**Corded robotic pool cleaner: product brief**

**Who and why**
- For owners of private pools, sold online by a pool-care brand. It arrives by parcel and nobody demonstrates it. Broken parts, tangled cables and cleaners that won't climb come back to us.

**What it must do**
- Scrub floor, walls and waterline in two-hour runs, at 10 m/min or more.
- Serve pools up to 10 × 5 m and 3 m deep, with the supply box 3.5 m back from the middle of a long side.
- Filter at least 14 m³/h, stop grit over 0.2 mm and hold 3 litres of debris.
- Cross drain covers 10 mm high.
- Never wind up its cable.

**What it connects to**
- Our poolside box: 24 V DC, 8.4 A, or 16 A for 5 s. The robot may draw 145 W.
- Our two-core floating cable, 12 mm across.

**Size and mass**
- Packed, cable off: 500 × 460 × 270 mm.
- At most 10.5 kg without cable.

**Loads and environment**
- Lifted out by hand full of water: 160 N.
- Hauled up by the cable: 160 N.
- A hand leaning on the water outlet: 200 N.
- Anything that opens for cleaning takes a 20 N push at its free edge while open.
- Treated pool water, sun, 0 to 45 °C.
- The 12 mm test finger (IEC 61032) must not reach the pump's moving parts, even with the filter out.
- The carton passes ISTA 1A drops.

**Ownership**
- Filter emptied without tools.
- Brushes, other wearing parts and cable changed with ordinary screwdrivers, without opening anything that keeps electrics dry.

**Making it**
- 20,000 a year.
- The maker is a plastics moulder with a hand assembly line. Its presses take parts up to 450 mm square. No sealed joint may depend on adhesive that cures on the line.

The designer's answer:

**Staying on the wall**

Climbing decides the layout, so I start there. Something must press the robot to the wall, and it must weigh little in water. A jet could also push it along and save the drive motors, but the same jet can't press it on. I send the pump's jet straight out of the top and drive the robot mechanically.

At an estimated 16 m³/h, 4.4 kg of water a second leaves through about 25 cm² between the outlet vanes at 1.8 m/s. That gives 4.4 × 1.8 = 8 N. Two foam floats over the dry motor box trim the robot to about 3 N heavier than water. At 0.2 m/s, drag on a 0.41 × 0.23 m front is about 2 N, so the rollers need a grip of (3 + 2)/8 = 0.6. Smooth plastic won't give that wet. Each roller half therefore carries an open-cell PVA foam ring, 82 mm across, beside three finned TPE brush segments.

The impeller is 61 mm across with a 48 mm lead. At 2,800 rpm it would sweep 22 m³/h without slip, so 16 is a fair expectation. It needs about 0.22 N m, and the 80 W motor is rated at 0.25.

**Finding room for three litres**

One basket above the motors is the obvious filter. Over the box's own plan of 277 × 74 mm, 3 litres stand 146 mm deep. On a roof at 166 mm that makes 312 mm, over the height limit. Spread wider, it becomes a tray with the pump's duct through its middle, while the room in front of and behind the box stays empty. Two baskets, front and rear of a narrow central box, use the full height instead. Up to its grip each holds about 164 × 55 × 192 mm, or 1.7 litres less the intake funnel.

Sixteen windows a basket give 750 cm² in all, so water crosses the 150 micron mesh at only 0.06 m/s. A silicone flap over each intake keeps dirt in when the pump stops.

The lids can't hinge at the central spine, because their ridges would strike the spine's. Loose lids get lost. Each lid swings outward on an acetal gooseneck at the nose and is held by two acetal spring latches. A 20 N push at the highest point of the edge, 134 mm from the neck's root, puts about 27 MPa in it.

**Driving both sides**

One motor a side lets the robot steer by skidding. The pulley sits 170 mm from each axle, which would take a train of idler gears. One toothed TPU track reaches both rollers and floods harmlessly. A 16-tooth pulley drives 22-tooth wheels: 64 rpm becomes 47 rpm, or 0.2 m/s.

The gear motor gives 1.8 N m rated, which is 2.5 N m at the rollers and 60 N a side at the foam. Wall climbing needs about 5 N in all. Most of the rest is bearing friction, brushing and flexing of the track. I estimate a quarter of the rating, so two-hour runs are easy on the gear motors.

The track is moulded 2% short. Its section of 19 × 4.5 mm at about 50 MPa modulus then pulls with 85 N in each run. At the 4.5 N m peak the two runs differ by 4.5/0.0253 = 178 N, more than the 170 N of preload, so one run goes slack and could jump teeth. A shroud 0.6 mm over the track on the pulley stops that, since the teeth are 2.2 mm high. TPU relaxes under steady stretch, so the preload that lasts is to be measured.

The preload must not reach the motor seals. A slotted stainless drive pin floats 0.5 mm each way on the motor shaft, and the pulley runs between a bushing in the chassis and a ball bearing on the side cover. The cover's share is 170 × 13.8/20.8 = 113 N. Three upright ribs brace its spigot, which I still expect to sink about 0.2 mm.

The 8 mm axle would bend if held only in the middle: 170 N × 178 mm on 50 mm³ is 600 MPa. Forked chassis arms outside the track wheels bring it down to 44 MPa. Ribs between front and rear arms take the track's pull straight through.

**One dry box**

Three sealed motor pods would need three covers and leads through water. One PBT-GF30 box takes both 92 mm gear motors and the 63 mm pump motor in line, with the board on its cover. It opens downward, where water pressure presses the cover onto its cord gasket. Each shaft passes two greased pressure seals.

The pump motor loses about 28 W. Its seals sit in a turned 6061 carrier (its anodising isn't in the model yet) that stands in the pump's inflow and sheds that heat at an estimated 15 K. Eighteen posts guard the inlet with gaps of up to 8.4 mm.

**The cable**

A sealed plug screws to a socket on a tower of the box, so the cable comes off with the box shut. That also takes a 92 mm lever off the robot in its carton. Skid steering twists the cable, so a slip-ring swivel floats about 0.7 m up it. Its 12 mm neck keeps seal friction near 0.03 N m. A pull passes through screwed clamps and a snapped collar, clear of the leads.

Inside the box, two leads run from the socket to the fused board, two to the pump motor and one six-core cable to each gear motor.

**Making and building it**

At 20,000 a year nearly everything is injection moulded:
- ASA for sunlit skins, ABS for the chassis and bottom plate, PP for baskets and roller tubes.
- Acetal for wheels, bushings, hinges and the swivel's barrels, collar and bulkhead, in a UV-stabilised grade where it floats in the sun.
- PP-GF30 for impeller and outlet grille.

Moulding asks for draft throughout, short parallel seats where bearings and seals press in, and slides for the seal bores and handle pivots. Intake flaps and mesh are die cut, the foam rings are sawn from tube, and the axles and drive pins are turned from 316. Motors, bearings, seals, slip ring, plug and screws are bought.

The motor unit is closed and leak-tested first, then screwed into the chassis. The bottom plate follows, then the rollers, which snap in from below. Drives, tracks and side covers go on next. The shell is built aside with panels, lids and handle, and four screws from below hold it. The outlet grille then twists in from above and is locked by a screw; with the screw out, it twists out again to clear the impeller. The cable goes on last.

**Check against the brief**

The model still lacks a soft lip round each basket's rim, mesh or valves on the air bleeds, and gaskets at the shell's seams, lids and supply plug.

- *Speed:* met, 12 m/min. *Two-hour runs:* to be tested for heat in the dry box, as the pump motor works near its rating. *Climbing and waterline:* to be tested. It rests on a grip of 0.6 and on float trim, as 100 g of extra mass adds 1 N. The centre of buoyancy is only about 6 mm above the centre of mass, so righting is gentle.
- *Pool size:* met. The far corner needs 9.9 + 3 = 12.9 m of the 15 m cable.
- *Flow:* to be tested; 16 m³/h expected. The shell's seams are 0.2 to 0.25 mm wide and have no gasket, so some water bypasses the intakes.
- *Grit:* the mesh meets it. The 0.4 mm gaps from basket rim to lid and, along the spine, to the shell miss it, being twice the 0.2 mm allowed. The air bleeds, two of 3 mm in the spine and four of 2.2 mm in the towers, miss it too, as do the 0.25 mm seams, the gap of about 0.4 mm under each lid's front edge, which leads to the hinge's notch, and the 0.5 mm under the supply plug: all let unfiltered water in to the pump. The bleeds need mesh or valves, the seams and these gaps gaskets. A soft lip all round the rim must close on the lid and the spine's wall. Its section has to be worked out, and so have its corners, as the lid's rib ends 0.9 mm short of that wall; whether the latches still shut easily against it is to be tested. The ends of the basket's grip fill their notches up to the rim, as rounded ends would leave openings of about 2 mm. *Debris:* met, 3.4 litres.
- *Drain covers:* to be tested. There are 11 mm under the screw heads and 14 mm under the plate, less what the foam rings give, and the tracks' lower runs hang 4 mm off the floor and must yield upward. A taller cover can beach the robot; it then stops the jet and backs off.
- *Cable twist:* to be tested at 0.03 N m.
- *Supply:* met for current, open for power. 4.2 + 2 × 0.9 A and the board make 6.05 A, or 145.2 W against 145 allowed, so the board must cap the total draw. Starting is limited to 10 A.
- *Size:* met by the bare robot, 453 × 412 × 239 mm with the handle down. That leaves about 15 mm above and below and 23 mm at each side for carton and cushions, which have yet to be designed. *Mass:* met by estimate, 9.2 kg.
- *Lifting:* 80 N on each handle pivot gives about 2 MPa at its root; the whole handle is to be pull-tested.
- *Hauling:* the nearer screws between box and chassis see 56 N each. The clamps' grip on the cable jacket and the snap of the swivel's collar are to be tested.
- *Hand on the outlet:* about 13 MPa in the vanes if all fifteen share it; the shell's narrow spine round the outlet is to be load-tested. *Open lid:* met, about 27 MPa in the gooseneck, where acetal yields at about 60.
- *Test finger:* to be tested. A grille that twists out by hand would bare the impeller, so a screw locks it to the shell, and clearing the impeller takes a screwdriver. The gaps between vanes and between posts are all under 9 mm and stop the 12 mm finger itself, but its tapered tip enters a little way.
- *Water, sun and temperature:* materials chosen for them, but chlorine slowly attacks acetal; its life under load, seal life and depth to be tested. *Carton drops:* to be tested.
- *Emptying:* met; the latches open by finger. *Service:* met for flaps, brushes, foam rings, tracks and cable, which come off with the motor box shut. The cable is changed whole with its swivel, which is a dry housing too. The drive pulley's retaining ring needs pliers, so pulley, pin and bearing must be sold as one unit that slides off the motor shaft. The shaft seals and the brushed motors also wear, and changing one by itself would break the dry box's seal. The motor unit is therefore sold as a closed, leak-tested spare and changed whole, which costs the owner more than a seal; whether screwdrivers alone can do it is to be tested.
- *Making:* met. The largest moulding is about 400 mm, and every sealed joint closes on rubber.

design.py (build123d, millimetres) builds the pieces and their assembly, and ends with product, the parts list, where each made piece names the folder of its shop programs. Its other words: bodies: what moves as one, the first standing still; joins: how the copies of a body hold; joints: a tree, each at 0 in the pose drawn; after: joints that move first; holds_by: the pair that keeps a setting, or hand, or load; stops: copies that meet at the end of a range; couples: gears, screws, belts and cables; rolls: how it runs on the floor; cables: drawn only; order: each copy with the way it comes from, and how far; show: about six seconds of the product at work; comes_out: pulls right out; slack: loose by nature, but captive; along: threaded on before the wire is fixed; limbs: a latch, tab or flap that bends as part of its piece; yearly: how many are made in a year; spec: the ratings, loads, sizes and flows of such a product; drives: what moves each axis. Part 1 of 4:

FILE: design.py
"""Corded robotic pool cleaner: two tracks, two split rollers, a central pump, two filter baskets.

x runs along the rollers, -y is forward, z is up; left and right are as seen from the front.
Pieces of the two ends are drawn at +y, those of the two sides at +x.
"""
import functools
import itertools
import math

from build123d import *


# Moulding
WALL = 2.8
DRAFT = 1.0
LEAST_DRAFT = 0.6
SHUT_OFF = 3  # draft of an opening, where steel shuts on steel
PILOT = {2.9: 2.3, 3.5: 2.8, 4.2: 3.4}  # cored holes for ISO 7049 screws in plastics
CLEAR = {2.9: 3.4, 3.5: 4.1, 4.2: 4.8}
BOSS_D = 7.5
SEAT_LENGTH = 6  # a moulded seat has no draft over this length
ROOT_R = 1.2  # inside corners where loaded walls meet

# Arches across the robot: height of the crest, radius
ROOF = (218.5, 285)
PLATEAU = (227, 254)
CREST = (233, 260)
DISH_FLOOR = (219.5, 286)

# Upper shell
SHELL_FOOT_Z = 93
SPINE_HALF = 44
SPINE_SECTION = [(34, 1), (54, 6.2), (55, 7.2), (66, 11), (67, 12.3), (73.5, 14.2), (88, 14.2), (95, 13.6), (102, 8.6), (103, 7.2), (115, 0.6), (118, -0.8)]  # x, height over the roof
NOSE_SECTION = [(190, 70), (189.3, 99), (185.4, 119.5), (173.5, 142), (131, 222)]  # y, z on the centre line
NOSE_PLAN = [(0, 0), (55, 3.7), (100, 13), (130, 22), (150, 31), (175, 50)]  # x, set-back
BROW_SECTION = [(217, 80), (112.3, 229)]
BROW_PLAN = [(0, 0), (55, 1.5), (100, 7.2), (125, 15), (150, 27.5), (175, 49)]
FACET_VALLEYS = [(151, 0, 216), (151, 50, 211.3), (150, 97, 197), (152, 135, 179), (152, 200, 160)]
FACET_PEAKS = [(165.1, 26, 200), (165.2, 77, 190), (165.3, 113, 173), (165.6, 165, 156)]
FLANK_X, FLANK_Z = 165.8, 150
SIDE_NOTCH = [(133, SHELL_FOOT_Z), (112, 127), (82, 146)]  # y, z: here the chassis wall takes over, behind the side cover
SEAM, DECK_PLAY = 0.2, 0.25  # the shell lies close on the chassis's walls and round its decks, so that the pump draws through the intakes
FINGER_X, FINGER_Y, FINGER_Z = (110, 136), (31, 51), 202
BAY_X, BAY_Y = 105.5, 125  # opening of a filter bay
BAY_WALL_Z = 191
BLEED_X, BLEED_D = 86, 3  # a hole in each crest of the spine lets the air out
ENTRY_X, ENTRY_Z, COLLAR_D = 62, 230, 33
TOWER_AT, TOWER_Z, TOWER_W, TOWER_WALL, TOWER_DRAFT = (130, 108), 174, 20.5, 2.5, 1.1  # a driver reaches the shell's screws past the rollers

# Outlines on the lid: half width at the spine, half width and y at the corner, y on the centre line, length of the corner's blend
LID_EDGE = (141, 143, 121.5, 152.5, 35)
RAMP_FOOT = (115, 112, 125, 144.5, 18)
CROWN_FOOT = (102.5, 93, 123, 136, 10)
CROWN_TOP = (95, 84, 121, 132.3, 5)
CROWN_INNER_TOP = (73.5, 64, 97, 104.5, 5)
CROWN_INNER_FOOT = (58, 54, 87, 93, 7)
DISH_FOOT = (33, 30, 64.5, 66, 8)
LID_GAP = 0.8
LID_SKIN = (0, -0.9, -2.5)  # from the outer face to the inner
REBATE = 3.0
REBATE_EDGE = (*LID_EDGE[:3], LID_EDGE[3] + 1.2, LID_EDGE[4])  # the lid's front edge needs room to swing
CROWN_SCREWS = [(82, 62, 214.5), (60, 109, 197.5)]  # x, y, z of the boss's end
HINGE_Y, HINGE_Z, HINGE_PIN_D, HINGE_HALF, LID_SWING = 156, 154, 6, 26, 100
NECK_R, NECK_T, NOTCH_Y, PAD_Z, PAD_HALF, PAD_SCREW = 31, 3.8, 143, 178, 36, (31.5, 128)
PAD_Y, PAD_DIP = (122.4, 137.6), 0.31  # dip: what its draft takes off the pad at the screws
SKIRT = (102, 120.9)  # half length and outer y of the rib that closes on the basket
NECK_END = 229.2  # angle of the neck's spoke, which meets the edge of its notch when the lid is open
KEEPER_X, KEEPER_Z, KEEPER_T = 38, 149, 3.4
LATCH_X, LATCH_HALF, LATCH_Z, LATCH_GAP = sum(FINGER_X) / 2, 6.5, (178, 210.5), 5  # a U-spring under the lid's edge, behind each finger recess: middle, half width, bottom and top, room between its legs
LATCH_Y, LATCH_LEGS, BARB, LATCH_SWING = 45.3, (1.8, 2.6), (4.5, 2.3), 5.5  # face of the tab; thickness of tab and root; half width and reach of the barb
BARB_Z = FINGER_Z - WALL - 0.3
LATCH_SEAT, LATCH_KEY, LATCH_SCREW_Y, LATCH_END = BARB_Z + LATCH_LEGS[1], (56.2, 59.4), 64.5, 69  # the latch's foot lies on two ribs and a boss of the lid, over a key

# End panel
PANEL_GAP, PANEL_T = 0.1, 2.6
PANEL_TOP = [(0, 155), (55, 158), (100, 168), (128, 178), (150, 188.5)]  # x, z
PANEL_SIDE = [(156, 176), (161, 125), (146, 108)]
PANEL_FOOT_Z = 100.5
FIN_FIRST, FIN_PITCH, FIN_COUNT, FIN_W, FIN_RUN_OUT = 52.8, 7.2, 15, 2, 1.5  # a fin runs out into the bevel this far under the panel's edge
FIN_ROWS = [(53, 192.5, 190, 119, 177, 146), (96, 186.5, 182.5, 127.5, 169.5, 154), (132, 175, 171, 139, 154, 168), (154, 161, 155.5, 150, 135, 172.5)]  # x; y of a fin's foot; y, z of its knee and of its shoulder
PANEL_SCREWS = [(75, 162, 140), (122, 146, 146)]  # x, y, z of the boss's end

# Rollers and tracks
AXLE_Y, AXLE_Z, AXLE_D, AXLE_HALF = 154, 41, 8, 198.5
ARM_X, ARM_Y, ARM_Z, ARM_NOSE, ARM_RIB, FORK_GAP = (190.8, 194.5), 107.9, (32.4, 59.6), 8.2, 2.6, 7.7  # forked arms of the chassis hold the axles' ends
ROLLER_D = 82
TUBE_X, TUBE_D, TUBE_WALL, TUBE_BUSH_D = (4, 168.5), 50, 2.2, 14
DOGS, DOG_D, DOG_R, TUBE_BEAD, BEAD_ARC = 6, 4, 27.8, 0.4, 24
BRUSH_X, BRUSH_W, BRUSH_STEP, BRUSH_BORE, BRUSH_FINS, FIN_T = 4, 26.5, 27.2, 45.2, 18, 2
RING_X, RING_BORE = (86, 165), 45
VENT_R, VENT_D = 16, 7  # through these a roller floods and drains
TRACK_X, TRACK_T, TRACK_R = (169, 188), 4.5, 37
TRACK_SINK = 1.6  # the track is moulded as short as if each wheel were so much smaller in radius
SHROUD_GAP, SHROUD_ARC = 0.6, 100  # a shroud over each pulley, closer than a tooth is high, keeps the track from jumping
WHEEL_TEETH, PULLEY_TEETH, TRACK_TEETH, TOOTH_H = 22, 16, 92, 2.2
WHEEL_PITCH_R = TRACK_R - TRACK_T / 2
TRACK_PITCH = 2 * math.pi * WHEEL_PITCH_R / WHEEL_TEETH
PULLEY_PITCH_R = WHEEL_PITCH_R * PULLEY_TEETH / WHEEL_TEETH
FLANGE_R = 34.5
DRIVE_Z, GUIDE_R = 112, 22
GUIDE_Z = AXLE_Z + TRACK_R + GUIDE_R
BEARING = (12, 24, 6)  # 6901
GUIDE_BEARING_X, PULLEY_BEARING_X, SEAT_LIP, SEAT_BEAD = 175.5, 182.5, 1.8, 0.4
BUSH_D, BUSH_X = 16, (161.5, 168)
PIN_X, PIN_D, PIN_NECK_D, PIN_FLATS = 151, 11.9, 8, 8
PIN_STEPS = (18.7, 28, 30.5)  # from the socket's mouth: start of the flats, neck, end
PIN_BORE, PIN_SLOT, PIN_GROOVE = (9, 13), (4, 7), (7.6, 0.9)  # socket and slot float 0.5 each way on the motor's shaft; groove: DIN 471 for 8
CROSS_PIN_X = 155.5

# Side cover
COVER_X = (167.4, 192, 205)  # edge of the rim, foot of the bevel, face
COVER_RIM = ((84.5, 155), (116.5, 139), 29.5, 27)  # two corners (y, z), radius about the axle, lower edge
COVER_FACE = ((84, 146), (108, 133), 13.5, 32.5)
COVER_LEAN = 1.3
FENDER_END = ((147, 95), (163, 78))  # where the rim ends, inboard and outboard
MOTIF, MOTIF_W, MOTIF_DEEP = [(50, 117), (67, 87), (50, 67)], 6, 1.1
COVER_SCREWS = [(89, 45.5), (112, 92)]
WELL_D, POST_X = 15, 184
BRACE_Y, BRACE_X, BRACE_KNEES, BRACE_T = (-5.5, 0, 5.5), 191.3, (62, 76), 1.5  # upright ribs through the pulley's spigot: places, edge, heights between which they fall away to pass the chassis's rib, thickness
BUMPER_ARC, BUMPER_T, BUMPER_PEGS, BUMPER_PEG_R = (-75, 32), 1.8, (-50, 7), 20
BUMPER_CONE = (COVER_X[1] + 3, COVER_RIM[2] - 3.6), (COVER_X[2] - 0.8, COVER_FACE[2] + 1.1)  # x and radius at both ends

# Handle
PIVOT_Z, HUB_D, HUB_X, CAP_D = 184.5, 40, (175.5, 198), 33
JOURNAL_D, HUB_WEB_X, TANG_HALF, TANG_END, CAP_BEAD = 26, (186, 188.5), 5, 52, 0.24
CAP_FLAT, PRY_NOTCH = CAP_D / 2 - 0.2, (4, 0.7)  # the gate's scar stands on a flat of the cap's bead, in the hub's notch for prying the cap out: width, depth
PIVOT_PLAY, PIVOT_WASHER = 0.3, (20, 4.5, 1.2)
PIVOT_END = HUB_WEB_X[1] + PIVOT_PLAY
HANDLE_TILT, HANDLE_SWING = 11, (-5.3, 193.9)  # at both ends of its swing its arms lie on the side covers
HANDLE_SPAN, HANDLE_BOW = 240, 280  # pivot to grip, radius of the bow
HANDLE_ROWS = [  # x and reach of the inner seam; width; over the seam: lean of the inner wall, outer edge of the flat top, its height, height of the outer wall; depth under the seam
    (176, 8, 21, 1, 7, 17, 7, 10), (175, 30, 21, 1, 7, 17, 7, 11), (174, 60, 22, 1, 7, 16, 6, 12), (171, 100, 23, 2, 9, 16, 4, 14), (168, 143, 26, 5, 13, 17, 4, 16),
    (155, 180, 31, 9, 18, 20, 4, 18), (126, 208, 34, 9, 22, 25, 4, 19), (88, 223, 34, 7, 25, 28, 5, 19), (44, 226, 33, 6, 25, 29, 6, 19), (0, 227, 33, 6, 25, 29, 6, 19)]
HANDLE_WALL, HANDLE_DRAFT = 2.4, 2.5
HANDLE_EDGE, HANDLE_CREASE, HANDLE_CROWN = 0.09, 0.8, 0.03  # radius of the edges that the hand meets, as a share of the width; of the bevel's two creases; the bevel's rise, as a share of its length
STOP_WEBS = {1: (183, 89), -1: (183, 81)}  # x and reach of the webs at which the upper and the lower shell lie on a side cover
KEY_ROWS, KEY = (2, 3, 5, 7, 9), (10, 1.4, 3.5)  # the rows at which keys stand; length, thickness and reach of a key
HANDLE_SCREWS_TOP = [(185, 34), (186, 141)]
SCALLOPS = [((189, 30.5, 7), (181, 37.5, 4.5), 9.5), ((187.5, 139, 8), (180, 150, 3.5), 3)]  # the screws' wells run across the bevel: x, reach and width at the foot and at the ridge; floor over the seam
WELL_WALL = 1.6
HANDLE_SCREWS_UNDER = [(122, 228), (42, 244)]
BOSSES_MEET, HANDLE_PILOTS = {1: 1, -1: 9}, {1: (8.4, 9.4), -1: (9, 14)}  # height over the seam at which the screws from above and below pass from shell to shell; depth of the holes in the upper and the lower shell
HANDLE_VENTS, HANDLE_VENT, HANDLE_FLOOD = (-62, -22, 22, 62), (10, 2), (182, 116, 5)  # slots in the grip's outer seam: x; width, height; a hole under each arm: x, reach, diameter
GRIP_FLOAT = (74, 20, (-18, -8), 15)  # half length, width, bottom at its inner and outer side, top

# Pump and outlet
GRILLE_D, GRILLE_Z, DUCT_Z, GRILLE_HUB, VANES, VANE_SWEEP = 70, 222, 184, (12, 8), 15, 45
VANE, DUCT_BORE = (1.5, 10), 64  # thickness and depth of a vane
LUG_Z, LUG_R, LUG_ARC, LUG_TURN = (207, 210), 33.6, 21, 30  # the grille's bayonet
EAR_Y, EAR_HALF, EAR_Z = (39.4, 43.4), 4.2, (218.4, 221.4)  # an ear by which a screw locks the grille: y of the screw and of the ear's end, half width, underside and top
IMPELLER_D, IMPELLER_Z, IMPELLER_HUB, BLADES, BLADE_ARC, BLADE_LEAD, BLADE_T = 61, (186, 204.5), 14, 3, 92, 48, 2.4
FLOAT_X, FLOAT_SIZE, FLOAT_Z, FLOAT_GAP = 128.5, (46, 194), (116, 166.2, 198.5), 88  # z: foot, saddle, top; gap: between the legs
GUARD_POSTS, GUARD_R, GUARD_D = 18, 33, 3.4

# Motor unit
BOX_X, BOX_Y, BOX_Z, BOX_WALL = 135.3, 33.5, (38, 166), 3.5
BOX_FLANGE, BOX_FLANGE_T = (152, 51.5), 4
RAMP_X, RAMP_Z = (-60, -20, 20, 60), (44, 100)  # fins that lead a basket past the flange
BOX_SCREWS = [(x, y) for x in range(-120, 121, 40) for y in (-45, 45)] + [(x, y) for x in (-147.5, 147.5) for y in (-22, 22)]
BOX_MOUNT = (156.8, 36)
BOX_KEY = (155.5, 2.6)  # a rib on each side wall of the chassis sets the box in line with the drive bushings: its edge, thickness
GASKET_LINE, GASKET_CORD, GASKET_GROOVE = (139.4, 37.6, 13), 3, (3.9, 2.3)
BOX_COVER_Z = (27, 34)  # floor's underside, flange's underside
SHAFT_D, SHAFT_FLAT, SEAL, MOTOR_PILOT = 8, 3, (22, 6), 20
SEAL_SHOULDER, SEAL_LEAD = 2.5, 0.8  # from a motor's face to the inner seal; length of the seat's lead-in
GEAR_MOTOR, GEAR_FACE_X, GEAR_SHAFT, GEAR_CIRCLE = (42, 92), 135, 27, 36
PUMP_MOTOR, PUMP_SHAFT, PUMP_CIRCLE = (63, 98), 43.5, 50
CARRIER_FLANGE, CARRIER_BOSS, CARRIER_RING = (60, 4), (34, 19.5), (38, 2)  # diameter and height from the motor's face; its O-ring
CEILING = BOX_Z[1] - BOX_WALL
PUMP_FACE_Z = CEILING - CARRIER_FLANGE[1]
BOARD_SIZE, BOARD_CORNER, BOARD_AT, BOARD_HOLES = (104, 58, 1.6), 3, (78, 0, 38), (47, 24)
BOARD_PLUGS = {"supply": (34, 21), "pump": (34, -21), "right drive": (-4, 23), "left drive": (-26, 23)}  # on the board
CABLE_D = 12
PLUG_HEIGHT, PLUG_FLATS, RELIEF_LENGTH, RELIEF_RIBS = 26, 24, 66, 8
PLUG_Z, PLUG_THREAD, SOCKET_Z, SOCKET_TOWER_D = ENTRY_Z + 0.5, (18, 8), 211, 35

# Chassis and filters
TUB_Z, TUB_X, TUB_Y, TUB_LEAN, TUB_WALL = 17, 166, 106, 7, 3
TUB_OPENING = (152.3, 94)  # the motor box's cover comes out through it
GUSSET_Y, GUSSET_Z = (58, 88), 105
PLATE_SCREWS = [(157, 72), (110, 98.5), (157, 0)]
SLOT_X, SLOT_Y, THROAT_Z = 60, (66, 88), 34
THROAT_WALL, THROAT_LEAD, SOCKET_GAP, SOCKET_LEAD = 2.3, (1.3, 4), 2.6, (1.5, 6)  # a lead: how far it slopes, over what height
END_GUIDE, WALL_GUIDE_X, GUIDE_PLAY = (90, 106, 58), 50, 0.7  # fins that lead a basket's foot onto its throat: y, x and z of the tip on the plate; x on the chassis
DRAIN_AT, DRAIN_D = (123, 71), 36
TUB_GATE = (20, 99.5)  # the chassis's gate, for whose scar the bottom plate has room
BASKET_WALL, MESH_T, FOOT_CHAMFER = 2, 0.5, 1.5
BASKET_FOOT, BASKET_MOUTH = (96, 53, 100, 24), (101, 48, 123.5, 215)  # half length, inner y, outer y, z
FLAP_Z, FLAP_T, FLAP_PEGS, FLAP_PEG_Y, FLAP_HOLE = 38, 1.5, (-45, 0, 45), 60, 3
FLAP_BAR, FLAP_SCREWS, FLAP_SQUEEZE = (102, 7.2, 2), (-30, 30), 0.2
BAR_Z = FLAP_Z + FLAP_T - FLAP_SQUEEZE
WINDOW_X, WINDOW_W, WINDOW_Z = (-67.5, -22.5, 22.5, 67.5), 39, ((46, 104), (110, 172))
GRIP_Y, GRIP_Z, GRIP_W = 84, (190, 200), 14

# Cable swivel
SWIVEL_AT, SWIVEL_RISE = (285, 100, 860), 38
SWIVEL_LENGTH, SWIVEL_CAP, SWIVEL_BARREL_D, SWIVEL_COLLAR = 170, (40, 50), 35, (46, 66, 80)
SWIVEL_SCREWS, SWIVEL_SCREW_X, SWIVEL_RING = (10, 41), 14.4, 2.8
CAP_WALL, CLAMP_Z, CLAMP_BITE = 2.4, (7.5, 13, 18.5), 0.7  # teeth that a cap's two halves press into the cable's jacket
TAIL_Z, TAIL_R, TAIL_FLANGE_R, TAIL_SEAT, CABLE_END, CABLE_SEAL_LENGTH = (28, 31), 10, 13, (8, 41), 47, 10  # a barrel's end, which its cap hooks; radius and floor of the cable seal's seat
NECK_D, NECK_PLAY, NECK_BORE, NECK_SEAL, SEAL_Z = (12, 10), 0.1, 6.6, (22, 5), 54.3  # the rotor's two journals and its lip seal
JOURNAL_Z, DOG = (65.3, 76, 82), (2, 3.5, 0.4)  # end of the first journal, both ends of the second; the slip ring's dog: width, height, play
THRUST_Z, THRUST_R, BULKHEAD_Z, GLAND_R, GLAND_END = (68.7, 71.7), 19.4, (72.2, 74.2), (15.9, 17.95), 79.2
BULKHEAD_RING = (31.5, 2.65)
SNAP_R, SNAP_BEAD, SNAP_Z = 20.6, 0.4, 77.2  # the collar's bead
SLIP_RING, RING_FLANGE, RING_KEY = (22, 86.5, 113), (29, 3), 12.8


def track_runs(guide_y, sink=0.0):
    """Half the track's pitch line from the top of the pulley, as arcs and spans in turn: (length, curvature). sink is taken off each wheel's radius."""
    wheels = [(0, DRIVE_Z, PULLEY_PITCH_R - sink), (guide_y, GUIDE_Z, sink - GUIDE_R - TRACK_T / 2), (AXLE_Y, AXLE_Z, WHEEL_PITCH_R - sink)]
    runs, heading = [], 0.0
    for (y0, z0, r0), (y1, z1, r1) in zip(wheels, wheels[1:]):
        apart = math.hypot(y1 - y0, z1 - z0)
        leaving = math.atan2(z1 - z0, y1 - y0) + math.asin((r1 - r0) / apart)
        runs += [((heading - leaving) * r0, -1 / r0), (math.sqrt(apart ** 2 - (r1 - r0) ** 2), 0)]
        heading = leaving
    return runs + [((heading + math.pi) * r1, -1 / r1), (AXLE_Y, 0)]


def track_length(guide_y, sink=0.0):
    return 2 * sum(length for length, _ in track_runs(guide_y, sink))


# The guide wheels stand where the stretched track comes out at a whole number of teeth.
GUIDE_Y = min((y / 10 for y in range(490, 750)), key=lambda y: abs(track_length(y) - TRACK_TEETH * TRACK_PITCH))


# ---------------------------------------------------------------- forms that several pieces share

def tan(degrees):
    return math.tan(math.radians(degrees))


def polar(r, degrees):
    return r * math.cos(math.radians(degrees)), r * math.sin(math.radians(degrees))


def both(points):
    """Points and their mirror images in x."""
    return [(s * p[0], *p[1:]) for p in points for s in (1, -1)]


def corners(x, y):
    return [(x, y), (-x, y), (-x, -y), (x, -y)]


def ends(shapes):
    """Each shape, and the same turned to the other end of the robot."""
    return [shape.rotate(Axis.Z, turn, transform=True) for shape in shapes for turn in (0, 180)]


def peg(d, start, end, draft=0.0):
    """A round of diameter d at start that narrows toward end by the draft."""
    way = Vector(end) - Vector(start)
    plane = Plane(origin=start, z_dir=way)
    if not draft:
        return Solid.make_cylinder(d / 2, way.length, plane)
    return Solid.make_cone(d / 2, d / 2 - way.length * tan(draft), way.length, plane)


def cored(d, mouth, end):
    """A cored hole with draft, of diameter d half way down."""
    return peg(d + (Vector(end) - Vector(mouth)).length * tan(LEAST_DRAFT), mouth, end, LEAST_DRAFT)


def turned(profile, axis=Axis.Z, arc=360):
    """A closed profile of (radius, station) revolved about the z or x axis."""
    points = [(r, 0, s) if axis == Axis.Z else (s, r, 0) for r, s in profile]
    return Solid.revolve(Face(Wire.make_polygon(points)), arc, axis)


def vertices_at(sketch, *points):
    return [sketch.vertices().sort_by_distance(Vector(point))[0] for point in points]


def ruled(*outlines):
    return Solid.make_loft([o if isinstance(o, Wire) else Wire.make_polygon(o) for o in outlines], ruled=True)


def oblong(x0, x1, y0, y1, z, r=0):
    wire = Wire.make_polygon([(x0, y0, z), (x1, y0, z), (x1, y1, z), (x0, y1, z)])
    return Face(wire).fillet_2d(r, wire.vertices()).outer_wire() if r else wire


def oblong_x(x, y0, y1, z0, z1):
    return Wire.make_polygon([(x, y0, z0), (x, y1, z0), (x, y1, z1), (x, y0, z1)])


def block(x0, x1, y0, y1, z0, z1, draft=0.0, r=0):
    """A block with this plan at z0, whose sides lean in toward z1 by the draft."""
    d = abs(z1 - z0) * tan(draft)
    return ruled(oblong(x0, x1, y0, y1, z0, r), oblong(x0 + d, x1 - d, y0 + d, y1 - d, z1, r and r - d))


def across(profile, x0, x1):
    """A profile of (y, z) drawn out along x."""
    return Solid.extrude(Face(Wire.make_polygon([(x0, y, z) for y, z in profile])), (x1 - x0, 0, 0))


def inset(profile, by):
    """An open profile moved to its left by a distance, corners kept sharp."""
    points = [Vector(p) for p in profile]
    normals = [Vector(-(b - a).Y, (b - a).X).normalized() for a, b in zip(points, points[1:])]
    mitres = [(a + b) / (1 + a.dot(b)) for a, b in zip(normals[:1] + normals, normals + normals[-1:])]
    return [((p + m * by).X, (p + m * by).Y) for p, m in zip(points, mitres)]


def arch_z(arch, y):
    return arch[0] - arch[1] + math.sqrt(arch[1] ** 2 - y ** 2)


def arched(arch, under=0.0):
    """All that lies below an arch."""
    plane = Plane(origin=(-190, 0, arch[0] - arch[1]), x_dir=(0, 0, -1), z_dir=(1, 0, 0))
    return Solid.make_cylinder(arch[1] - under, 380, plane)


def grown(outline, by):
    return (outline[0] + by, outline[1] + by, outline[2] + 0.7 * by, outline[3] + by, outline[4] + 0.4 * by)


def lid_line(outline, back):
    """The five runs of an outline on the lid, each as points in plan, from the spine round the front and back."""
    x_back, x, y, y_front, blend = outline
    x_back += (x - x_back) * (back - SPINE_HALF) / (y - SPINE_HALF)
    bow = lambda u: Vector(u, y_front - (y_front - y) * (u / x) ** 2)
    start, corner, reach = Vector(x_back, back), Vector(x, y), x - blend
    first = corner + (start - corner).normalized() * blend
    slope = 2 * (y_front - y) * reach / x ** 2
    knee = corner + (corner - start) * ((bow(reach).Y - slope * blend - y) / (y - back))
    steps = [k / 6 for k in range(7)]
    side = [start + (first - start) * t for t in steps]
    turn = [first * (1 - t) ** 2 + knee * 2 * t * (1 - t) + bow(reach) * t * t for t in steps]
    front = [bow(reach * (1 - 2 * t)) for t in steps]
    return [side, turn, front, *([Vector(-p.X, p.Y) for p in run[::-1]] for run in (turn, side))]


def bank(foot, top, past=(0.2, 0.2), back=30):
    """A solid whose flank slopes from one outline on the lid to another and is upright above and below. Each is (outline, arch, height over the arch)."""
    low, high = ([[Vector(p.X, p.Y, arch_z(arch, p.Y) + h) for p in run] for run in lid_line(outline, back)] for outline, arch, h in (foot, top))

    def wire(t, z=None):
        runs = [[a + (b - a) * t for a, b in zip(*pair)] for pair in zip(low, high)]
        runs = [[Vector(p.X, p.Y, z or p.Z) for p in run] for run in runs]
        return Wire([*(Edge.make_spline(run, parameters=list(range(7))) for run in runs), Edge.make_line(runs[-1][-1], runs[0][0])])

    return ruled(wire(-past[0], 140), wire(-past[0]), wire(1 + past[1]), wire(1 + past[1], 260))


def upright(outline, back):
    """An outline on the lid as an upright prism."""
    runs = [[Vector(p.X, p.Y, 140) for p in run] for run in lid_line(outline, back)]
    rim = Wire([*(Edge.make_spline(run, parameters=list(range(7))) for run in runs), Edge.make_line(runs[-1][-1], runs[0][0])])
    return Solid.extrude(Face(rim), (0, 0, 120))


def bowed(section, plan, under, back):
    """An end of the robot: a centre-line section (y, z) swept along a bowed plan, taken in by a depth."""
    def wire(y, z):
        half = [(x - 0.35 * under * (x / 160) ** 3, y - d + 0.03 * under * (x / 160) ** 2) for x, d in plan]
        points = [(-x, v, z) for x, v in half[:0:-1]] + [(x, v, z) for x, v in half]
        stations = [-x for x, _ in plan[:0:-1]] + [x for x, _ in plan]
        rest = [points[-1], (points[-1][0], back, z), (points[0][0], back, z), points[0]]
        return Wire([Edge.make_spline(points, parameters=stations), *(Edge.make_line(a, b) for a, b in zip(rest, rest[1:]))])

    return ruled(*(wire(y, z) for y, z in inset(section, under)))


@functools.cache
def nose(under):
    """Nose and brow of the end at +y."""
    return (bowed(NOSE_SECTION, NOSE_PLAN, under, -20) & bowed(BROW_SECTION, BROW_PLAN, under, -10)).solid()


def faceted(under):
    """The body between its two faceted shoulders."""
    row = lambda points, dx, dz: [Vector(x - dx * under, y, z - dz * under) for x, y, z in [(x, -y, z) for x, y, z in points[::-1] if y] + points]
    valleys, peaks = row(FACET_VALLEYS, 0.9, 0.6), row(FACET_PEAKS, 1.02, 0.45)
    eaves = [p + Vector(-20, 0, 24) for p in valleys]
    waist = [Vector(FLANK_X - under, p.Y, FLANK_Z) for p in valleys]
    foot = [Vector(FLANK_X + 0.9 - under, p.Y, 75) for p in (valleys[0], valleys[-1])]
    other = lambda p: Vector(-p.X, p.Y, p.Z)
    side = [[*waist, *foot[::-1]]]
    for k, peak in enumerate(peaks):
        ring = [valleys[k], valleys[k + 1], waist[k + 1], waist[k]]
        side += [[ring[i - 1], ring[i], peak] for i in range(4)] + [[eaves[k], eaves[k + 1], valleys[k + 1], valleys[k]]]
    caps = [[eaves[k], valleys[k], waist[k], foot[k]] for k in (0, -1)] + [foot] + [eaves[k:k + 2] for k in range(len(peaks))]
    faces = side + [[other(p) for p in face] for face in side] + [cap + [other(p) for p in cap[::-1]] for cap in caps]
    return Solid(Shell([Face(Wire.make_polygon(face)) for face in faces])).fix()


@functools.cache
def hull(under):
    """The closed skin of the upper shell, taken in by a depth: roof, spine, shoulders, noses and the rebates of both lids."""
    crest = inset([(x, ROOF[1] + h) for x, h in [(-x, h) for x, h in SPINE_SECTION[::-1]] + SPINE_SECTION], -under)
    spine = turned([(r, x) for x, r in crest] + [(ROOF[1] - 12, crest[-1][0]), (ROOF[1] - 12, crest[0][0])], Axis.X, 19)
    end = nose(under) & block(-200, 200, 0, 220, 60, 240)
    with BuildPart() as part:
        add(ends([end]))
        add(faceted(under), mode=Mode.INTERSECT)
        add(arched(ROOF, under), mode=Mode.INTERSECT)
        add(spine.rotate(Axis.X, 80.5).translate((0, 0, ROOF[0] - ROOF[1])))
        add(ends([rebate(under)]), mode=Mode.SUBTRACT)
    return part.part


def beyond_spine(under):
    """All that lies beyond the drafted end wall of the spine."""
    return across([(SPINE_HALF - under - 0.4, 255), (SPINE_HALF - under + 0.9, 150), (220, 150), (220, 255)], -180, 180)


def rebate(under):
    """The room of one lid, with its two finger recesses and the pockets in which its latches swing."""
    flank = bank((grown(REBATE_EDGE, 0.5 + under), ROOF, -REBATE), (grown(REBATE_EDGE, 1.8 + under), ROOF, 0), past=(1.5, 1))
    fingers = [block(s * sum(FINGER_X) / 2 - w, s * sum(FINGER_X) / 2 + w, FINGER_Y[0] - under, FINGER_Y[1] + under, 225, FINGER_Z - under, DRAFT, 2 + under)
               for s in (1, -1) for w in [(FINGER_X[1] - FINGER_X[0]) / 2 + under]]
    return ((flank - arched(ROOF, REBATE + under)) & beyond_spine(under)).fuse(*fingers, *(latch_pocket(x, under) for x in (LATCH_X, -LATCH_X)))


def latch_pocket(x, under):
    half, y = LATCH_HALF + 0.5 + under, SPINE_HALF - under
    return ruled(oblong(x - half, x + half, y + 0.5, SPINE_HALF + 13 + under, LATCH_Z[0] - 1.5 - under), oblong(x - half - 0.6, x + half + 0.6, y + 0.1, SPINE_HALF + 40 + under, 218))


def barb_windows():
    """Under the floor of each finger recess, whose edge is the latch's catch."""
    half = BARB[0] + 1.8
    return [block(x - half, x + half, SPINE_HALF - 5, SPINE_HALF + 1.8, LATCH_Z[0] - 5, FINGER_Z - WALL, SHUT_OFF) for x in (LATCH_X, -LATCH_X)]


def side_notch(by=0.0):
    half = inset([(SIDE_NOTCH[0][0] + 8, SHELL_FOOT_Z - 13), *SIDE_NOTCH[1:], (0, SIDE_NOTCH[-1][1])], -by)[:-1]
    return half + [(-y, z) for y, z in half[::-1]]


def bay(z, play=0.0):
    """The opening of a filter bay down to a height, less a play."""
    return block(-BAY_X + play, BAY_X - play, 30, BAY_Y - play, 235, z, SHUT_OFF, 6 - play) & beyond_spine(-play)


def ring_x(d_out, d_in, x0, x1, y=0.0, z=0.0, draft=LEAST_DRAFT):
    """A tube along x that stands on x0 and thins toward x1."""
    d = abs(x1 - x0) * tan(draft)
    return turned([(d_in / 2, x0), (d_out / 2, x0), (d_out / 2 - d, x1), (d_in / 2 + d, x1)], Axis.X).translate((0, y, z))


# ---------------------------------------------------------------- upper shell, panels and lids

def pivot_boss():
    """The handle's pivot on the +x shoulder: skirt, journal and screw boss. The hub turns freely on it, behind a washer."""
    root, end = 146, HUB_X[0] - 0.5
    with BuildPart() as part:
        add(ring_x(HUB_D + 0.6, HUB_D - 5, root, end))
        add(ring_x(JOURNAL_D + 0.6, JOURNAL_D - 5.6, root, HUB_WEB_X[0] - PIVOT_PLAY))
        add(peg(9.8, (root, 0, 0), (PIVOT_END, 0, 0), LEAST_DRAFT))
        for a in (45, 135, 225, 315):
            add(ruled(*([(x, 4, -t), (x, 11.5, -t), (x, 11.5, t), (x, 4, t)] for x, t in ((root, 1.1), (HUB_WEB_X[0] - 1, 0.65)))).rotate(Axis.X, a))
        add(peg(PILOT[4.2] + 0.2, (PIVOT_END + 0.3, 0, 0), (159, 0, 0), LEAST_DRAFT), mode=Mode.SUBTRACT)
    return part.part.translate((0, 0, PIVOT_Z))


def outlet_bore():
    return peg(GRILLE_D + 0.8, (0, 0, LUG_Z[0]), (0, 0, 230), -LEAST_DRAFT)


def sectors(r0, r1, z0, z1, a0, a1):
    """A sector of a ring about z, and its opposite."""
    return ends([turned([(r0, z0), (r1, z0), (r1, z1), (r0, z1)], arc=a1 - a0).rotate(Axis.Z, a0)])


def make_upper_shell():
    """Roof, spine, faceted shoulders and both noses in one moulding, with the filter bays and the handle's pivots."""
    towers = corners(*TOWER_AT)
    with BuildPart() as inside:  # bosses and ribs
        add([peg(9, (x, y, TOWER_Z), (x, y, 200), -LEAST_DRAFT) for x, y in towers])
        add(peg(GRILLE_D + 5.2, (0, 0, LUG_Z[0]), (0, 0, 230), -LEAST_DRAFT))
        add(peg(6.6, (0, EAR_Y[0], EAR_Z[0] - 8.6), (0, EAR_Y[0], 230), -LEAST_DRAFT))
        add([peg(BOSS_D, (x, 0, FLOAT_Z[1] + 16), (x, 0, 230), -LEAST_DRAFT) for x in (FLOAT_X, -FLOAT_X)])
        add(peg(COLLAR_D + 0.6, (ENTRY_X, 0, ENTRY_Z - WALL), (ENTRY_X, 0, 240), -DRAFT))
        add(ends([peg(12.8, (x, y, z - 2.4), (x, y, z + 30), -DRAFT) for x, y, z in both(PANEL_SCREWS)]))
        add(ends([block(-BAY_X - 0.5, BAY_X + 0.5, SPINE_HALF - 2.3, SPINE_HALF + 0.9, BAY_WALL_Z, 232, -1.2)]))
        add(ends([peg(BOSS_D, (x, HINGE_Y - 5, KEEPER_Z), (x, HINGE_Y - 5, 180), -LEAST_DRAFT) for x in (KEEPER_X, -KEEPER_X)]))
        add(ends([block(x - 1.5, x + 1.5, HINGE_Y - 9, HINGE_Y + 12, HINGE_Z - HINGE_PIN_D / 2, 180, -LEAST_DRAFT) for x in (HINGE_HALF + 2.2, -HINGE_HALF - 2.2)]))
        add(hull(WALL / 2), mode=Mode.INTERSECT)
    with BuildPart() as part:
        add(hull(0))
        add(peg(COLLAR_D, (ENTRY_X, 0, ENTRY_Z), (ENTRY_X, 0, 220), -3))
        add(peg(7, (0, EAR_Y[0], EAR_Z[0]), (0, EAR_Y[0], 212), -3))  # a pad under the grille's ear
        boss = pivot_boss()
        add([boss, boss.mirror(Plane.YZ)])
        add(hull(WALL), mode=Mode.SUBTRACT)
        add([block(-200, 200, -220, 220, 60, SHELL_FOOT_Z), across(side_notch(SEAM), -180, 180) - block(-150, 150, -220, 220, 60, 160)], mode=Mode.SUBTRACT)
        add(inside.part)
        add(ends([bay(160), block(-PAD_HALF - 1.5, PAD_HALF + 1.5, 110, NOTCH_Y, 235, 160, LEAST_DRAFT)]), mode=Mode.SUBTRACT)
        add([outlet_bore(), *ends(barb_windows())], mode=Mode.SUBTRACT)
        add(sectors(LUG_R, GRILLE_D / 2 + 1.2, *LUG_Z, -LUG_TURN - LUG_ARC / 2, LUG_ARC / 2 - LUG_TURN))  # lugs of the grille's bayonet
        add(turned([(0, 210), (14.5, 210), (14.2, ENTRY_Z - WALL), (10.2, ENTRY_Z - WALL), (10.2, ENTRY_Z), (15, ENTRY_Z), (15.5, 240), (0, 240)]).translate((ENTRY_X, 0, 0)), mode=Mode.SUBTRACT)
        holes = [cored(PILOT[4.2], (x, y, TOWER_Z), (x, y, TOWER_Z + 15)) for x, y in towers]
        holes += [peg(BLEED_D, (x, 0, 226), (x, 0, 236)) for x in (BLEED_X, -BLEED_X)]
        holes += [cored(PILOT[2.9], (0, EAR_Y[0], EAR_Z[0]), (0, EAR_Y[0], EAR_Z[0] - 7.2))]
        holes += [peg(4.4, (x, 0, FLOAT_Z[1] + 16), (x, 0, 215), LEAST_DRAFT) for x in (FLOAT_X, -FLOAT_X)]
        holes += ends([cored(PILOT[3.5], (x, HINGE_Y - 5, KEEPER_Z), (x, HINGE_Y - 5, KEEPER_Z + 18.5)) for x in (KEEPER_X, -KEEPER_X)])
        holes += ends([turned([(0, z - 3), (CLEAR[3.5] / 2, z - 3), (CLEAR[3.5] / 2, z), (4.1, z), (4.7, z + 34), (0, z + 34)]).translate((x, y, 0)) for x, y, z in both(PANEL_SCREWS)])
        r, seat = HINGE_PIN_D / 2 + 0.15, HINGE_HALF + 6
        holes += ends([peg(2 * r, (-seat, HINGE_Y, HINGE_Z), (seat, HINGE_Y, HINGE_Z)) + block(-seat, seat, HINGE_Y - r, HINGE_Y + r, HINGE_Z - 4, HINGE_Z)])
        add(holes, mode=Mode.SUBTRACT)
    return part.part


def panel_outline():
    """The end panel as seen from the end, as a prism along y."""
    top = [(-x, 90, z) for x, z in PANEL_TOP[:0:-1]] + [(x, 90, z) for x, z in PANEL_TOP]
    right = [top[-1], *((x, 90, z) for x, z in PANEL_SIDE)]
    left = [(-x, y, z) for x, y, z in right[::-1]]
    edges = [Edge.make_spline(top), Edge.make_three_point_arc(right[-1], (0, 90, PANEL_FOOT_Z), left[0])]
    edges += [Edge.make_line(a, b) for run in (right, left) for a, b in zip(run, run[1:])]
    return Solid.extrude(Face(Wire(edges)), (0, 120, 0))


def between_rows(rows, x):
    """The sizes at x, on a smooth curve through rows that each begin with their own x."""
    weights = [math.prod((x - other[0]) / (row[0] - other[0]) for other in rows if other is not row) for row in rows]
    return [sum(w * row[k] for w, row in zip(weights, rows)) for k in range(1, len(rows[0]))]


def fin(x, skin, outline):
    """A thin fin: upright at its foot, bent back at knee and shoulder, and from there running out into the panel's upper bevel."""
    foot, *bends = between_rows(FIN_ROWS, x)
    edges = [sorted(p.Z for p, _ in outline.find_intersection_points(Axis((u, 150, 0), (0, 0, 1)))) for u in (x - FIN_W, x + FIN_W)]
    low, high = max(z[0] for z in edges) + 0.3, min(z[-1] for z in edges) - FIN_RUN_OUT / 2
    top = max(p.Y for p, _ in skin.find_intersection_points(Axis((x + FIN_W, 0, high), (0, 1, 0)))) - 0.3
    profile = [(foot - 24, low), (foot, low + 0.6), bends[:2], bends[2:], (top, high), (top - 12, high)]
    half = lambda y, z: FIN_W / 2 + (bends[0] - y + 0.45 * (bends[1] - z)) * tan(LEAST_DRAFT)
    return ruled(*([(x + s * half(y, z), y, z) for y, z in profile] for s in (-1, 1)))


def make_end_panel():
    """A skin on the nose with a comb of fins at each corner, screwed on from inside."""
    face, outline = -PANEL_GAP - PANEL_T, panel_outline()
    fins = [fin(FIN_FIRST + k * FIN_PITCH, nose(face), outline) for k in range(FIN_COUNT)]
    with BuildPart() as bosses:
        add([peg(BOSS_D, (x, y, z), (x, y, z + 30), -LEAST_DRAFT) for x, y, z in both(PANEL_SCREWS)])
        add(nose(face / 2), mode=Mode.INTERSECT)
    with BuildPart() as part:
        add(nose(face))
        add(outline, mode=Mode.INTERSECT)
        add(fins + [one.mirror(Plane.YZ) for one in fins])
        add(nose(-PANEL_GAP), mode=Mode.SUBTRACT)
        add(bosses.part)
        add([cored(PILOT[3.5], (x, y, z), (x, y, z + 9)) for x, y, z in both(PANEL_SCREWS)], mode=Mode.SUBTRACT)
    return part.part


def lid_form():
    """All that lies below the lid's outer face: band, ramp, plateau and dish."""
    ramp = bank((RAMP_FOOT, ROOF, 0), (grown(CROWN_FOOT, 0.5), PLATEAU, 0)) & arched(PLATEAU)
    dish = bank((DISH_FOOT, DISH_FLOOR, 0), (grown(CROWN_INNER_FOOT, -0.5), PLATEAU, 0), past=(0.15, 0.15), back=25) - arched(DISH_FLOOR)
    return (arched(ROOF) & block(-160, 160, 35, 170, 150, 240)) + (ramp & block(-160, 160, 35, 170, 150, 240)) - dish


def lid_under(share=1.0):
    return lid_form().translate(Vector(LID_SKIN) * share)


def latch_sides(by=0.0):
    """All that lies between a latch's two sides, which lean in both ways from its foot."""
    return ruled(*(oblong(-half, half, 30, 80, z) for z, lean in ((LATCH_Z[0] - 1, SHUT_OFF), (BARB_Z, 0), (LATCH_Z[1] + 1, DRAFT)) for half in [LATCH_HALF + by - abs(z - BARB_Z) * tan(lean)]))


def make_lid_latch():
    """A U-spring that is screwed under the lid. Its free leg rises behind the finger recess as a tab with a square barb, which a pull draws further in; a fingertip presses the tab back and lifts the lid by its edge."""
    y, (low, top), (tab, root), (half, reach) = LATCH_Y, LATCH_Z, LATCH_LEGS, BARB
    back = y + tab + LATCH_GAP + root
    with BuildPart() as part:
        with BuildSketch(Plane.YZ) as side:
            Polygon((y + 0.15, top), (y, BARB_Z), (y + 0.25, low), (back - 0.25, low), (back, BARB_Z), (LATCH_END, BARB_Z), (LATCH_END - 0.1, LATCH_SEAT), (back - root + 0.2, LATCH_SEAT),
                    (back - root - 0.1, low + root), (y + tab + 0.2, low + root), (y + tab - 0.15, top), align=None)
            corner = lambda z, y0, y1: side.vertices().filter_by(lambda v: abs(v.Y - z) < 0.01 and y0 < v.X < y1)
            fillet(corner(low, y, back), 3.6)
            fillet(corner(low + root, y, back), 1.8)
            fillet(corner(BARB_Z, back - 1, back + 1), 1.2)
        extrude(amount=LATCH_HALF + 1, both=True)
        add(latch_sides(), mode=Mode.INTERSECT)
        add(ruled(*(oblong(-x, x, y - out, y + 1, z) for x, out, z in ((half - 0.15, -0.3, BARB_Z - 7), (half - 0.02, reach - 0.02, BARB_Z - 1), (half, reach, BARB_Z)))))
        add(block(-1, 1, LATCH_KEY[0] - 0.3, LATCH_KEY[1] + 0.3, BARB_Z, LATCH_SEAT, -SHUT_OFF), mode=Mode.SUBTRACT)
        with Locations((0, LATCH_SCREW_Y, LATCH_SEAT)):
            Hole(CLEAR[2.9] / 2)
    return part.part


def latch_seat(x):
    """The boss, ribs and key under the lid that carry a latch."""
    y = LATCH_Y + LATCH_LEGS[0] + LATCH_GAP + 1.6
    return [peg(6.2, (x, LATCH_SCREW_Y, LATCH_SEAT), (x, LATCH_SCREW_Y, 215), -LEAST_DRAFT), block(x - 0.7, x + 0.7, y, LATCH_SCREW_Y - 2, LATCH_SEAT, 215, -LEAST_DRAFT),
            block(x - 5, x + 5, y - 0.7, y + 0.7, LATCH_SEAT, 215, -LEAST_DRAFT), block(x - 0.7, x + 0.7, *LATCH_KEY, LATCH_SEAT, BARB_Z + 0.4, SHUT_OFF)]


def make_filter_lid():
    """The pale lid: band, ramp and dish, with an unbroken edge at the spine."""
    pads = [(x, PAD_SCREW[1]) for x in (PAD_SCREW[0], -PAD_SCREW[0])]
    with BuildPart() as bosses:
        add([peg(12.4, (x, y, z - 2.2), (x, y, z + 15), -DRAFT) for x, y, z in both(CROWN_SCREWS)])
        add([peg(BOSS_D, (x, y, PAD_Z - PAD_DIP), (x, y, 200), -LEAST_DRAFT) for x, y in pads])
        heel = PAD_Y[1] - 0.4  # ribs that bear on the pad when the open lid is pushed on
        add([block(x - 0.8, x + 0.8, y, heel, PAD_Z, 200, -LEAST_DRAFT) for x, y in pads] + [block(-PAD_SCREW[0], PAD_SCREW[0], heel - 1.7, heel - 0.1, PAD_Z, 200, -LEAST_DRAFT)])
        add([*latch_seat(LATCH_X), *latch_seat(-LATCH_X)])
        x, y = SKIRT  # it holds the basket down, and keeps the dirt from going round by the hinge's notch
        skirt = block(-x, x, 20, y, 180, 226, -LEAST_DRAFT, 4) - block(1.2 - x, x - 1.2, 10, y - 1.2, 180, 226, LEAST_DRAFT, 2.8)
        add(skirt - [arched(ROOF, REBATE), block(-110, 110, 0, SPINE_HALF + LID_GAP + 0.2, 170, 240)])
        add(lid_under(0.5), mode=Mode.INTERSECT)
    with BuildPart() as part:
        add(lid_form())
        add(lid_under(), mode=Mode.SUBTRACT)
        add(upright(LID_EDGE, SPINE_HALF + LID_GAP), mode=Mode.INTERSECT)
        add(bosses.part)
        add([cored(PILOT[2.9], (x, LATCH_SCREW_Y, LATCH_SEAT), (x, LATCH_SCREW_Y, LATCH_SEAT + 7.6)) for x in (LATCH_X, -LATCH_X)], mode=Mode.SUBTRACT)
        add([cored(PILOT[3.5], (x, y, PAD_Z - PAD_DIP), (x, y, PAD_Z + 11)) for x, y in pads], mode=Mode.SUBTRACT)
        add([turned([(0, z - 3), (CLEAR[3.5] / 2, z - 3), (CLEAR[3.5] / 2, z), (4.05, z), (4.3, z + 15), (0, z + 15)]).translate((x, y, 0)) for x, y, z in both(CROWN_SCREWS)], mode=Mode.SUBTRACT)
    return part.part


def crown_form():
    outer = bank((CROWN_FOOT, PLATEAU, 0.7), (CROWN_TOP, CREST, 0), past=(0, 0.2))
    inner = bank((CROWN_INNER_FOOT, PLATEAU, 0.7), (CROWN_INNER_TOP, CREST, 0), past=(0, 0.2), back=25)
    return (outer & arched(CREST)) - inner


def make_lid_crown():
    """The dark U-shaped ridge on a lid."""
    with BuildPart() as bosses:
        add([peg(BOSS_D, (x, y, z), (x, y, z + 20), -LEAST_DRAFT) for x, y, z in both(CROWN_SCREWS)])
        add(arched(CREST, 1), mode=Mode.INTERSECT)
    with BuildPart() as part:
        add(crown_form())
        add([arched(PLATEAU, -0.02), block(-120, 120, 0, SPINE_HALF + LID_GAP, 130, 250)], mode=Mode.SUBTRACT)
        add(crown_form().translate((0, -0.5, -2.3)), mode=Mode.SUBTRACT)
        add(bosses.part)
        add([cored(PILOT[3.5], (x, y, z), (x, y, z + 8.7)) for x, y, z in both(CROWN_SCREWS)], mode=Mode.SUBTRACT)
    return part.part

def make_hinge_arm():
    """A gooseneck, which lifts the lid clear of the brow; its origin is the hinge's axis."""
    pad, t = PAD_Z - HINGE_Z, NECK_T / 2
    top = 180 - math.degrees(math.asin((pad - t - 1) / NECK_R))
    with BuildPart() as part:
        with BuildSketch(Plane.YZ):
            with BuildLine():
                CenterArc((0, 0), NECK_R, top, NECK_END - top)
            trace(line_width=NECK_T)
            with Locations(polar((NECK_R + t - 0.4) / 2, NECK_END)):
                Rectangle(NECK_R + t - 0.4, NECK_T, rotation=NECK_END)
            Circle(4)
        extrude(amount=HINGE_HALF, both=True, taper=LEAST_DRAFT)
        with BuildSketch(Plane.YZ):
            with Locations((sum(PAD_Y) / 2 - HINGE_Y, pad - t)):
                Rectangle(PAD_Y[1] - PAD_Y[0], NECK_T)
        extrude(amount=PAD_HALF, both=True, taper=LEAST_DRAFT)
        add(peg(HINGE_PIN_D, (-HINGE_HALF - 4.5, 0, 0), (HINGE_HALF + 4.5, 0, 0)))
        add([peg(3.4, (s * (HINGE_HALF + 4.5), 0, 0), (0, 0, 0), LEAST_DRAFT) for s in (1, -1)], mode=Mode.SUBTRACT)
        with Locations(*((x, PAD_SCREW[1] - HINGE_Y, pad) for x in (PAD_SCREW[0], -PAD_SCREW[0]))):
            Cylinder(CLEAR[3.5] / 2, 2 * NECK_T + 0.2, mode=Mode.SUBTRACT)
    return part.part


def make_hinge_keeper():
    """It closes both seats of a hinge from below; its origin is the hinge's axis."""
    z = KEEPER_Z - HINGE_Z
    with BuildPart() as part:
        with BuildSketch(Plane.XY.offset(z)):
            with Locations((0, -1.5)):
                RectangleRounded(2 * KEEPER_X + 10, 17, 3)
            with Locations((0, -10)):
                Rectangle(2 * HINGE_HALF + 1.6, 22, mode=Mode.SUBTRACT)
        extrude(amount=-KEEPER_T, taper=-DRAFT)
        with Locations((KEEPER_X, -5, z), (-KEEPER_X, -5, z)):
            Hole(CLEAR[3.5] / 2)
        with BuildSketch(Plane.XY.offset(z)):
            with Locations((HINGE_HALF + 2.8, 0), (-HINGE_HALF - 2.8, 0)):
                Rectangle(2.6, 9)
        extrude(amount=-z - HINGE_PIN_D / 2 - 0.1)
    return part.part


# ---------------------------------------------------------------- side covers

def cover_line(shape, x, under=0.0):
    """An outline of the side cover in a plane across x: flat top, two slopes, a nose round each axle and the lower edge."""
    first, second, r, low = shape
    run = Vector(AXLE_Y - second[0], AXLE_Z - second[1])
    touch = math.degrees(math.atan2(-run.Y, -run.X) - math.acos(r / run.length))
    at = lambda a, radius: Vector(AXLE_Y, AXLE_Z) + Vector(polar(radius, a))
    upper = inset([(0, first[1]), first, second, tuple(at(touch, r))[:2]], -under)[1:3]
    half = [*map(Vector, upper), *(at(a, r - under) for a in (touch, -35, -105)), Vector(AXLE_Y - 22 - r / 2, low + under)]
    right, left = ([Vector(x, s * p.X, p.Y) for p in half] for s in (1, -1))
    edges = [Edge.make_line(left[0], right[0])]
    for p in (right, left):
        edges += [Edge.make_line(p[0], p[1]), Edge.make_line(p[1], p[2]), Edge.make_three_point_arc(*p[2:5]), Edge.make_line(p[4], p[5])]
    return Wire(edges + [Edge.make_line(right[5], left[5])])


def cover_face_x(z):
    return COVER_X[2] - (z - AXLE_Z) * tan(COVER_LEAN)


@functools.cache
def cover_form(under):
    """The side cover's solid outside, taken in by a depth."""
    rim, foot, face = COVER_X
    lean = Plane(origin=(face - under, 0, AXLE_Z), z_dir=(1, 0, tan(COVER_LEAN)))
    far = tuple(tuple(b + (b - a) * 0.08 for a, b in zip(p, q)) if isinstance(p, tuple) else q + (q - p) * 0.08 for p, q in zip(COVER_RIM, COVER_FACE))
    form = ruled(cover_line(COVER_RIM, rim - 3 * under, under - 0.5), cover_line(COVER_RIM, foot - 0.5 * under, under), cover_line(far, face + 1.1 - 0.7 * under, 0.9 * under))
    return form.split(lean, Keep.BOTTOM)


def cover_underside():
    """What is cut from the cover's rim, so that track and wheels run out below the fenders."""
    (y0, z0), (y1, z1) = FENDER_END
    return ruled(*([(x, -200, 0), (x, 200, 0), (x, 200, z), (x, -200, z)] for x, z in ((COVER_X[0] - 10, z0 + 7), (COVER_X[1] - 1.2, z1))))


def motif(by, lift):
    half = inset([(0, MOTIF[0][1]), *MOTIF, (0, MOTIF[-1][1])], -by)[1:-1]
    return [(cover_face_x(z) + lift, y, z) for y, z in half + [(-y, z) for y, z in half[::-1]]]


def bumper_pegs():
    return [polar(BUMPER_PEG_R, a) for a in BUMPER_PEGS]


def spigot_brace(y, low_x):
    """A rib from the cover's lower rib up to its top, which keeps the pulley's spigot square under the track's pull."""
    low, top = COVER_SCREWS[0][1], COVER_RIM[0][1]
    profile = [(206, low), (low_x, low), (low_x, BRACE_KNEES[0]), (BRACE_X, BRACE_KNEES[1]), (BRACE_X, top), (206, top)]
    return ruled(*([(x, y + s * (BRACE_T / 2 + (x - BRACE_X) * tan(LEAST_DRAFT)), z) for x, z in profile] for s in (-1, 1)))


def make_side_cover():
    """It hides the track, and steadies the outer ends of the axles, the guide posts and the pulley's bearing."""
    screws, axles = both(COVER_SCREWS), both([(AXLE_Y, AXLE_Z)])
    bore, outer, width = BEARING
    socket, spigot = ARM_X[1] + 0.3, bore / 2 - 0.02
    with BuildPart() as inside:
        add([peg(WELL_D + 3.4, (POST_X, y, z), (206, y, z), -LEAST_DRAFT) for y, z in screws])
        add([peg(13.4, (socket, y, z), (206, y, z), -LEAST_DRAFT) for y, z in axles])
        add([ring_x(16.3, bore - 0.3, 206, GUIDE_BEARING_X + width + 0.2, y, GUIDE_Z) for y in (GUIDE_Y, -GUIDE_Y)])
        add(ring_x(15.8, 7.6, 206, PULLEY_BEARING_X + width + 0.2, 0, DRIVE_Z))
        add([spigot_brace(y, socket + 0.4) - peg(bore, (POST_X, 0, DRIVE_Z), (207, 0, DRIVE_Z)) for y in BRACE_Y])
        x0, x1 = PULLEY_BEARING_X + 0.3, PULLEY_BEARING_X + width + 0.2
        add(turned([(3.99, x1), (spigot, x1), (spigot, x0 + 1.8), (spigot - 1, x0), (4.06, x0)], Axis.X).translate((0, 0, DRIVE_Z)))
        add([ruled(*([(x, y0, z - t), (x, y1, z - t), (x, y1, z + t), (x, y0, z + t)] for x, t in ((206, 1), (socket + 0.4, 0.8))))
             for y0, y1, z in ((-81, 81, COVER_SCREWS[0][1]), (97, 148, AXLE_Z + 2), (-148, -97, AXLE_Z + 2), (GUIDE_Y + 7, 104, GUIDE_Z - 3), (-104, -GUIDE_Y - 7, GUIDE_Z - 3))])
        add(cover_form(WALL / 2), mode=Mode.INTERSECT)
    with BuildPart() as part:
        add(cover_form(0))
        add([cover_form(WALL), cover_underside()], mode=Mode.SUBTRACT)
        add(inside.part)
        groove = ruled(motif(-0.5, 0.3), motif(MOTIF_W * 0.6, -MOTIF_DEEP)) - ruled(motif(MOTIF_W * 0.7, -MOTIF_DEEP - 0.1), motif(MOTIF_W, 0.3))
        add(groove, mode=Mode.SUBTRACT)
        wells = [turned([(0, POST_X - 1), (CLEAR[4.2] / 2, POST_X - 1), (CLEAR[4.2] / 2, POST_X + 2.5), (WELL_D / 2 - 0.3, POST_X + 2.5), (WELL_D / 2, 207), (0, 207)], Axis.X).translate((0, y, z)) for y, z in screws]
        r = AXLE_D / 2 + 0.15
        wells += [turned([(0, socket - 1), (r + 1, socket - 1), (r + 1, socket), (r, socket + 1.4), (r, AXLE_HALF), (2.25, AXLE_HALF), (2.25, AXLE_HALF + 2.5), (4.65, AXLE_HALF + 2.5), (4.75, 207), (0, 207)], Axis.X).translate((0, y, z)) for y, z in axles]
        wells += [peg(3, (192, s * (AXLE_Y + y), AXLE_Z + z), (206, s * (AXLE_Y + y), AXLE_Z + z)) for y, z in bumper_pegs() for s in (1, -1)]
        add(wells, mode=Mode.SUBTRACT)
    return part.part


def make_corner_bumper():
    """A soft cap on the cone round an axle's end; its origin is on the axle."""
    (x0, r0), (x1, r1) = BUMPER_CONE
    half = (BUMPER_ARC[1] - BUMPER_ARC[0]) / 2
    middle = sum(BUMPER_ARC) / 2
    with BuildPart() as part:
        add(turned([(r0, x0), (r0 + 0.6, x0), (r0 + BUMPER_T * 0.8, x0 + BUMPER_T), (r1 + BUMPER_T * 0.6, x1 + BUMPER_T * 0.9), (r1, x1 + 0.8), (r1, x1)], Axis.X, 2 * half).rotate(Axis.X, -half))
        for a in BUMPER_PEGS:  # barbed pegs
            y, z = polar(BUMPER_PEG_R, a - middle)
            add(turned([(0, 201.2), (1.55, 201.2), (1.55, 194.55), (2.1, 194.2), (2.1, 193.6), (1.1, 191.6), (0, 191.6)], Axis.X).translate((0, y, z)))
    return part.part


def make_screw_plug():
    with BuildPart() as part:
        with BuildSketch(Plane.XZ):
            r = WELL_D / 2 + 0.2  # soft, and squeezed in its well
            Polygon((0, 0), (r - 0.5, 0), (r, -0.8), (r, -3), (r - 0.7, -6), (r - 2, -6), (r - 2.2, -1.8), (0, -1.8), align=None)
        revolve(axis=Axis.Z)
    return part.part


# ---------------------------------------------------------------- handle: its origin is the pivot, +y runs to the grip

def bow_z(reach):
    """Height of the handle's parting line over the chord from pivot to grip."""
    half = HANDLE_SPAN / 2
    return math.sqrt(HANDLE_BOW ** 2 - half ** 2) - math.sqrt(HANDLE_BOW ** 2 - (reach - half) ** 2)


def over_bow(lift=0.0):
    """All that lies above the parting line."""
    half = HANDLE_SPAN / 2
    return Solid.make_cylinder(HANDLE_BOW - lift, 500, Plane(origin=(-250, half, math.sqrt(HANDLE_BOW ** 2 - half ** 2)), x_dir=(0, 0, 1), z_dir=(1, 0, 0)))


def handle_rows():
    return HANDLE_ROWS + [(-x, *rest) for x, *rest in HANDLE_ROWS[-2::-1]]


@functools.cache
def handle_path():
    """The inner seam in plan, from the right hub to the left."""
    return Edge.make_spline([(x, y, 0) for x, y, *_ in handle_rows()])


def handle_station(row):
    """A row's place on the inner seam in plan, the way along the handle there, and the way outward."""
    seam = Vector(*row[:2], 0)
    ahead = handle_path().tangent_at(seam) if seam.Y > HANDLE_ROWS[0][1] else Vector(0, math.copysign(1, seam.X), 0)
    return seam, ahead, Vector(ahead.Y, -ahead.X, 0)
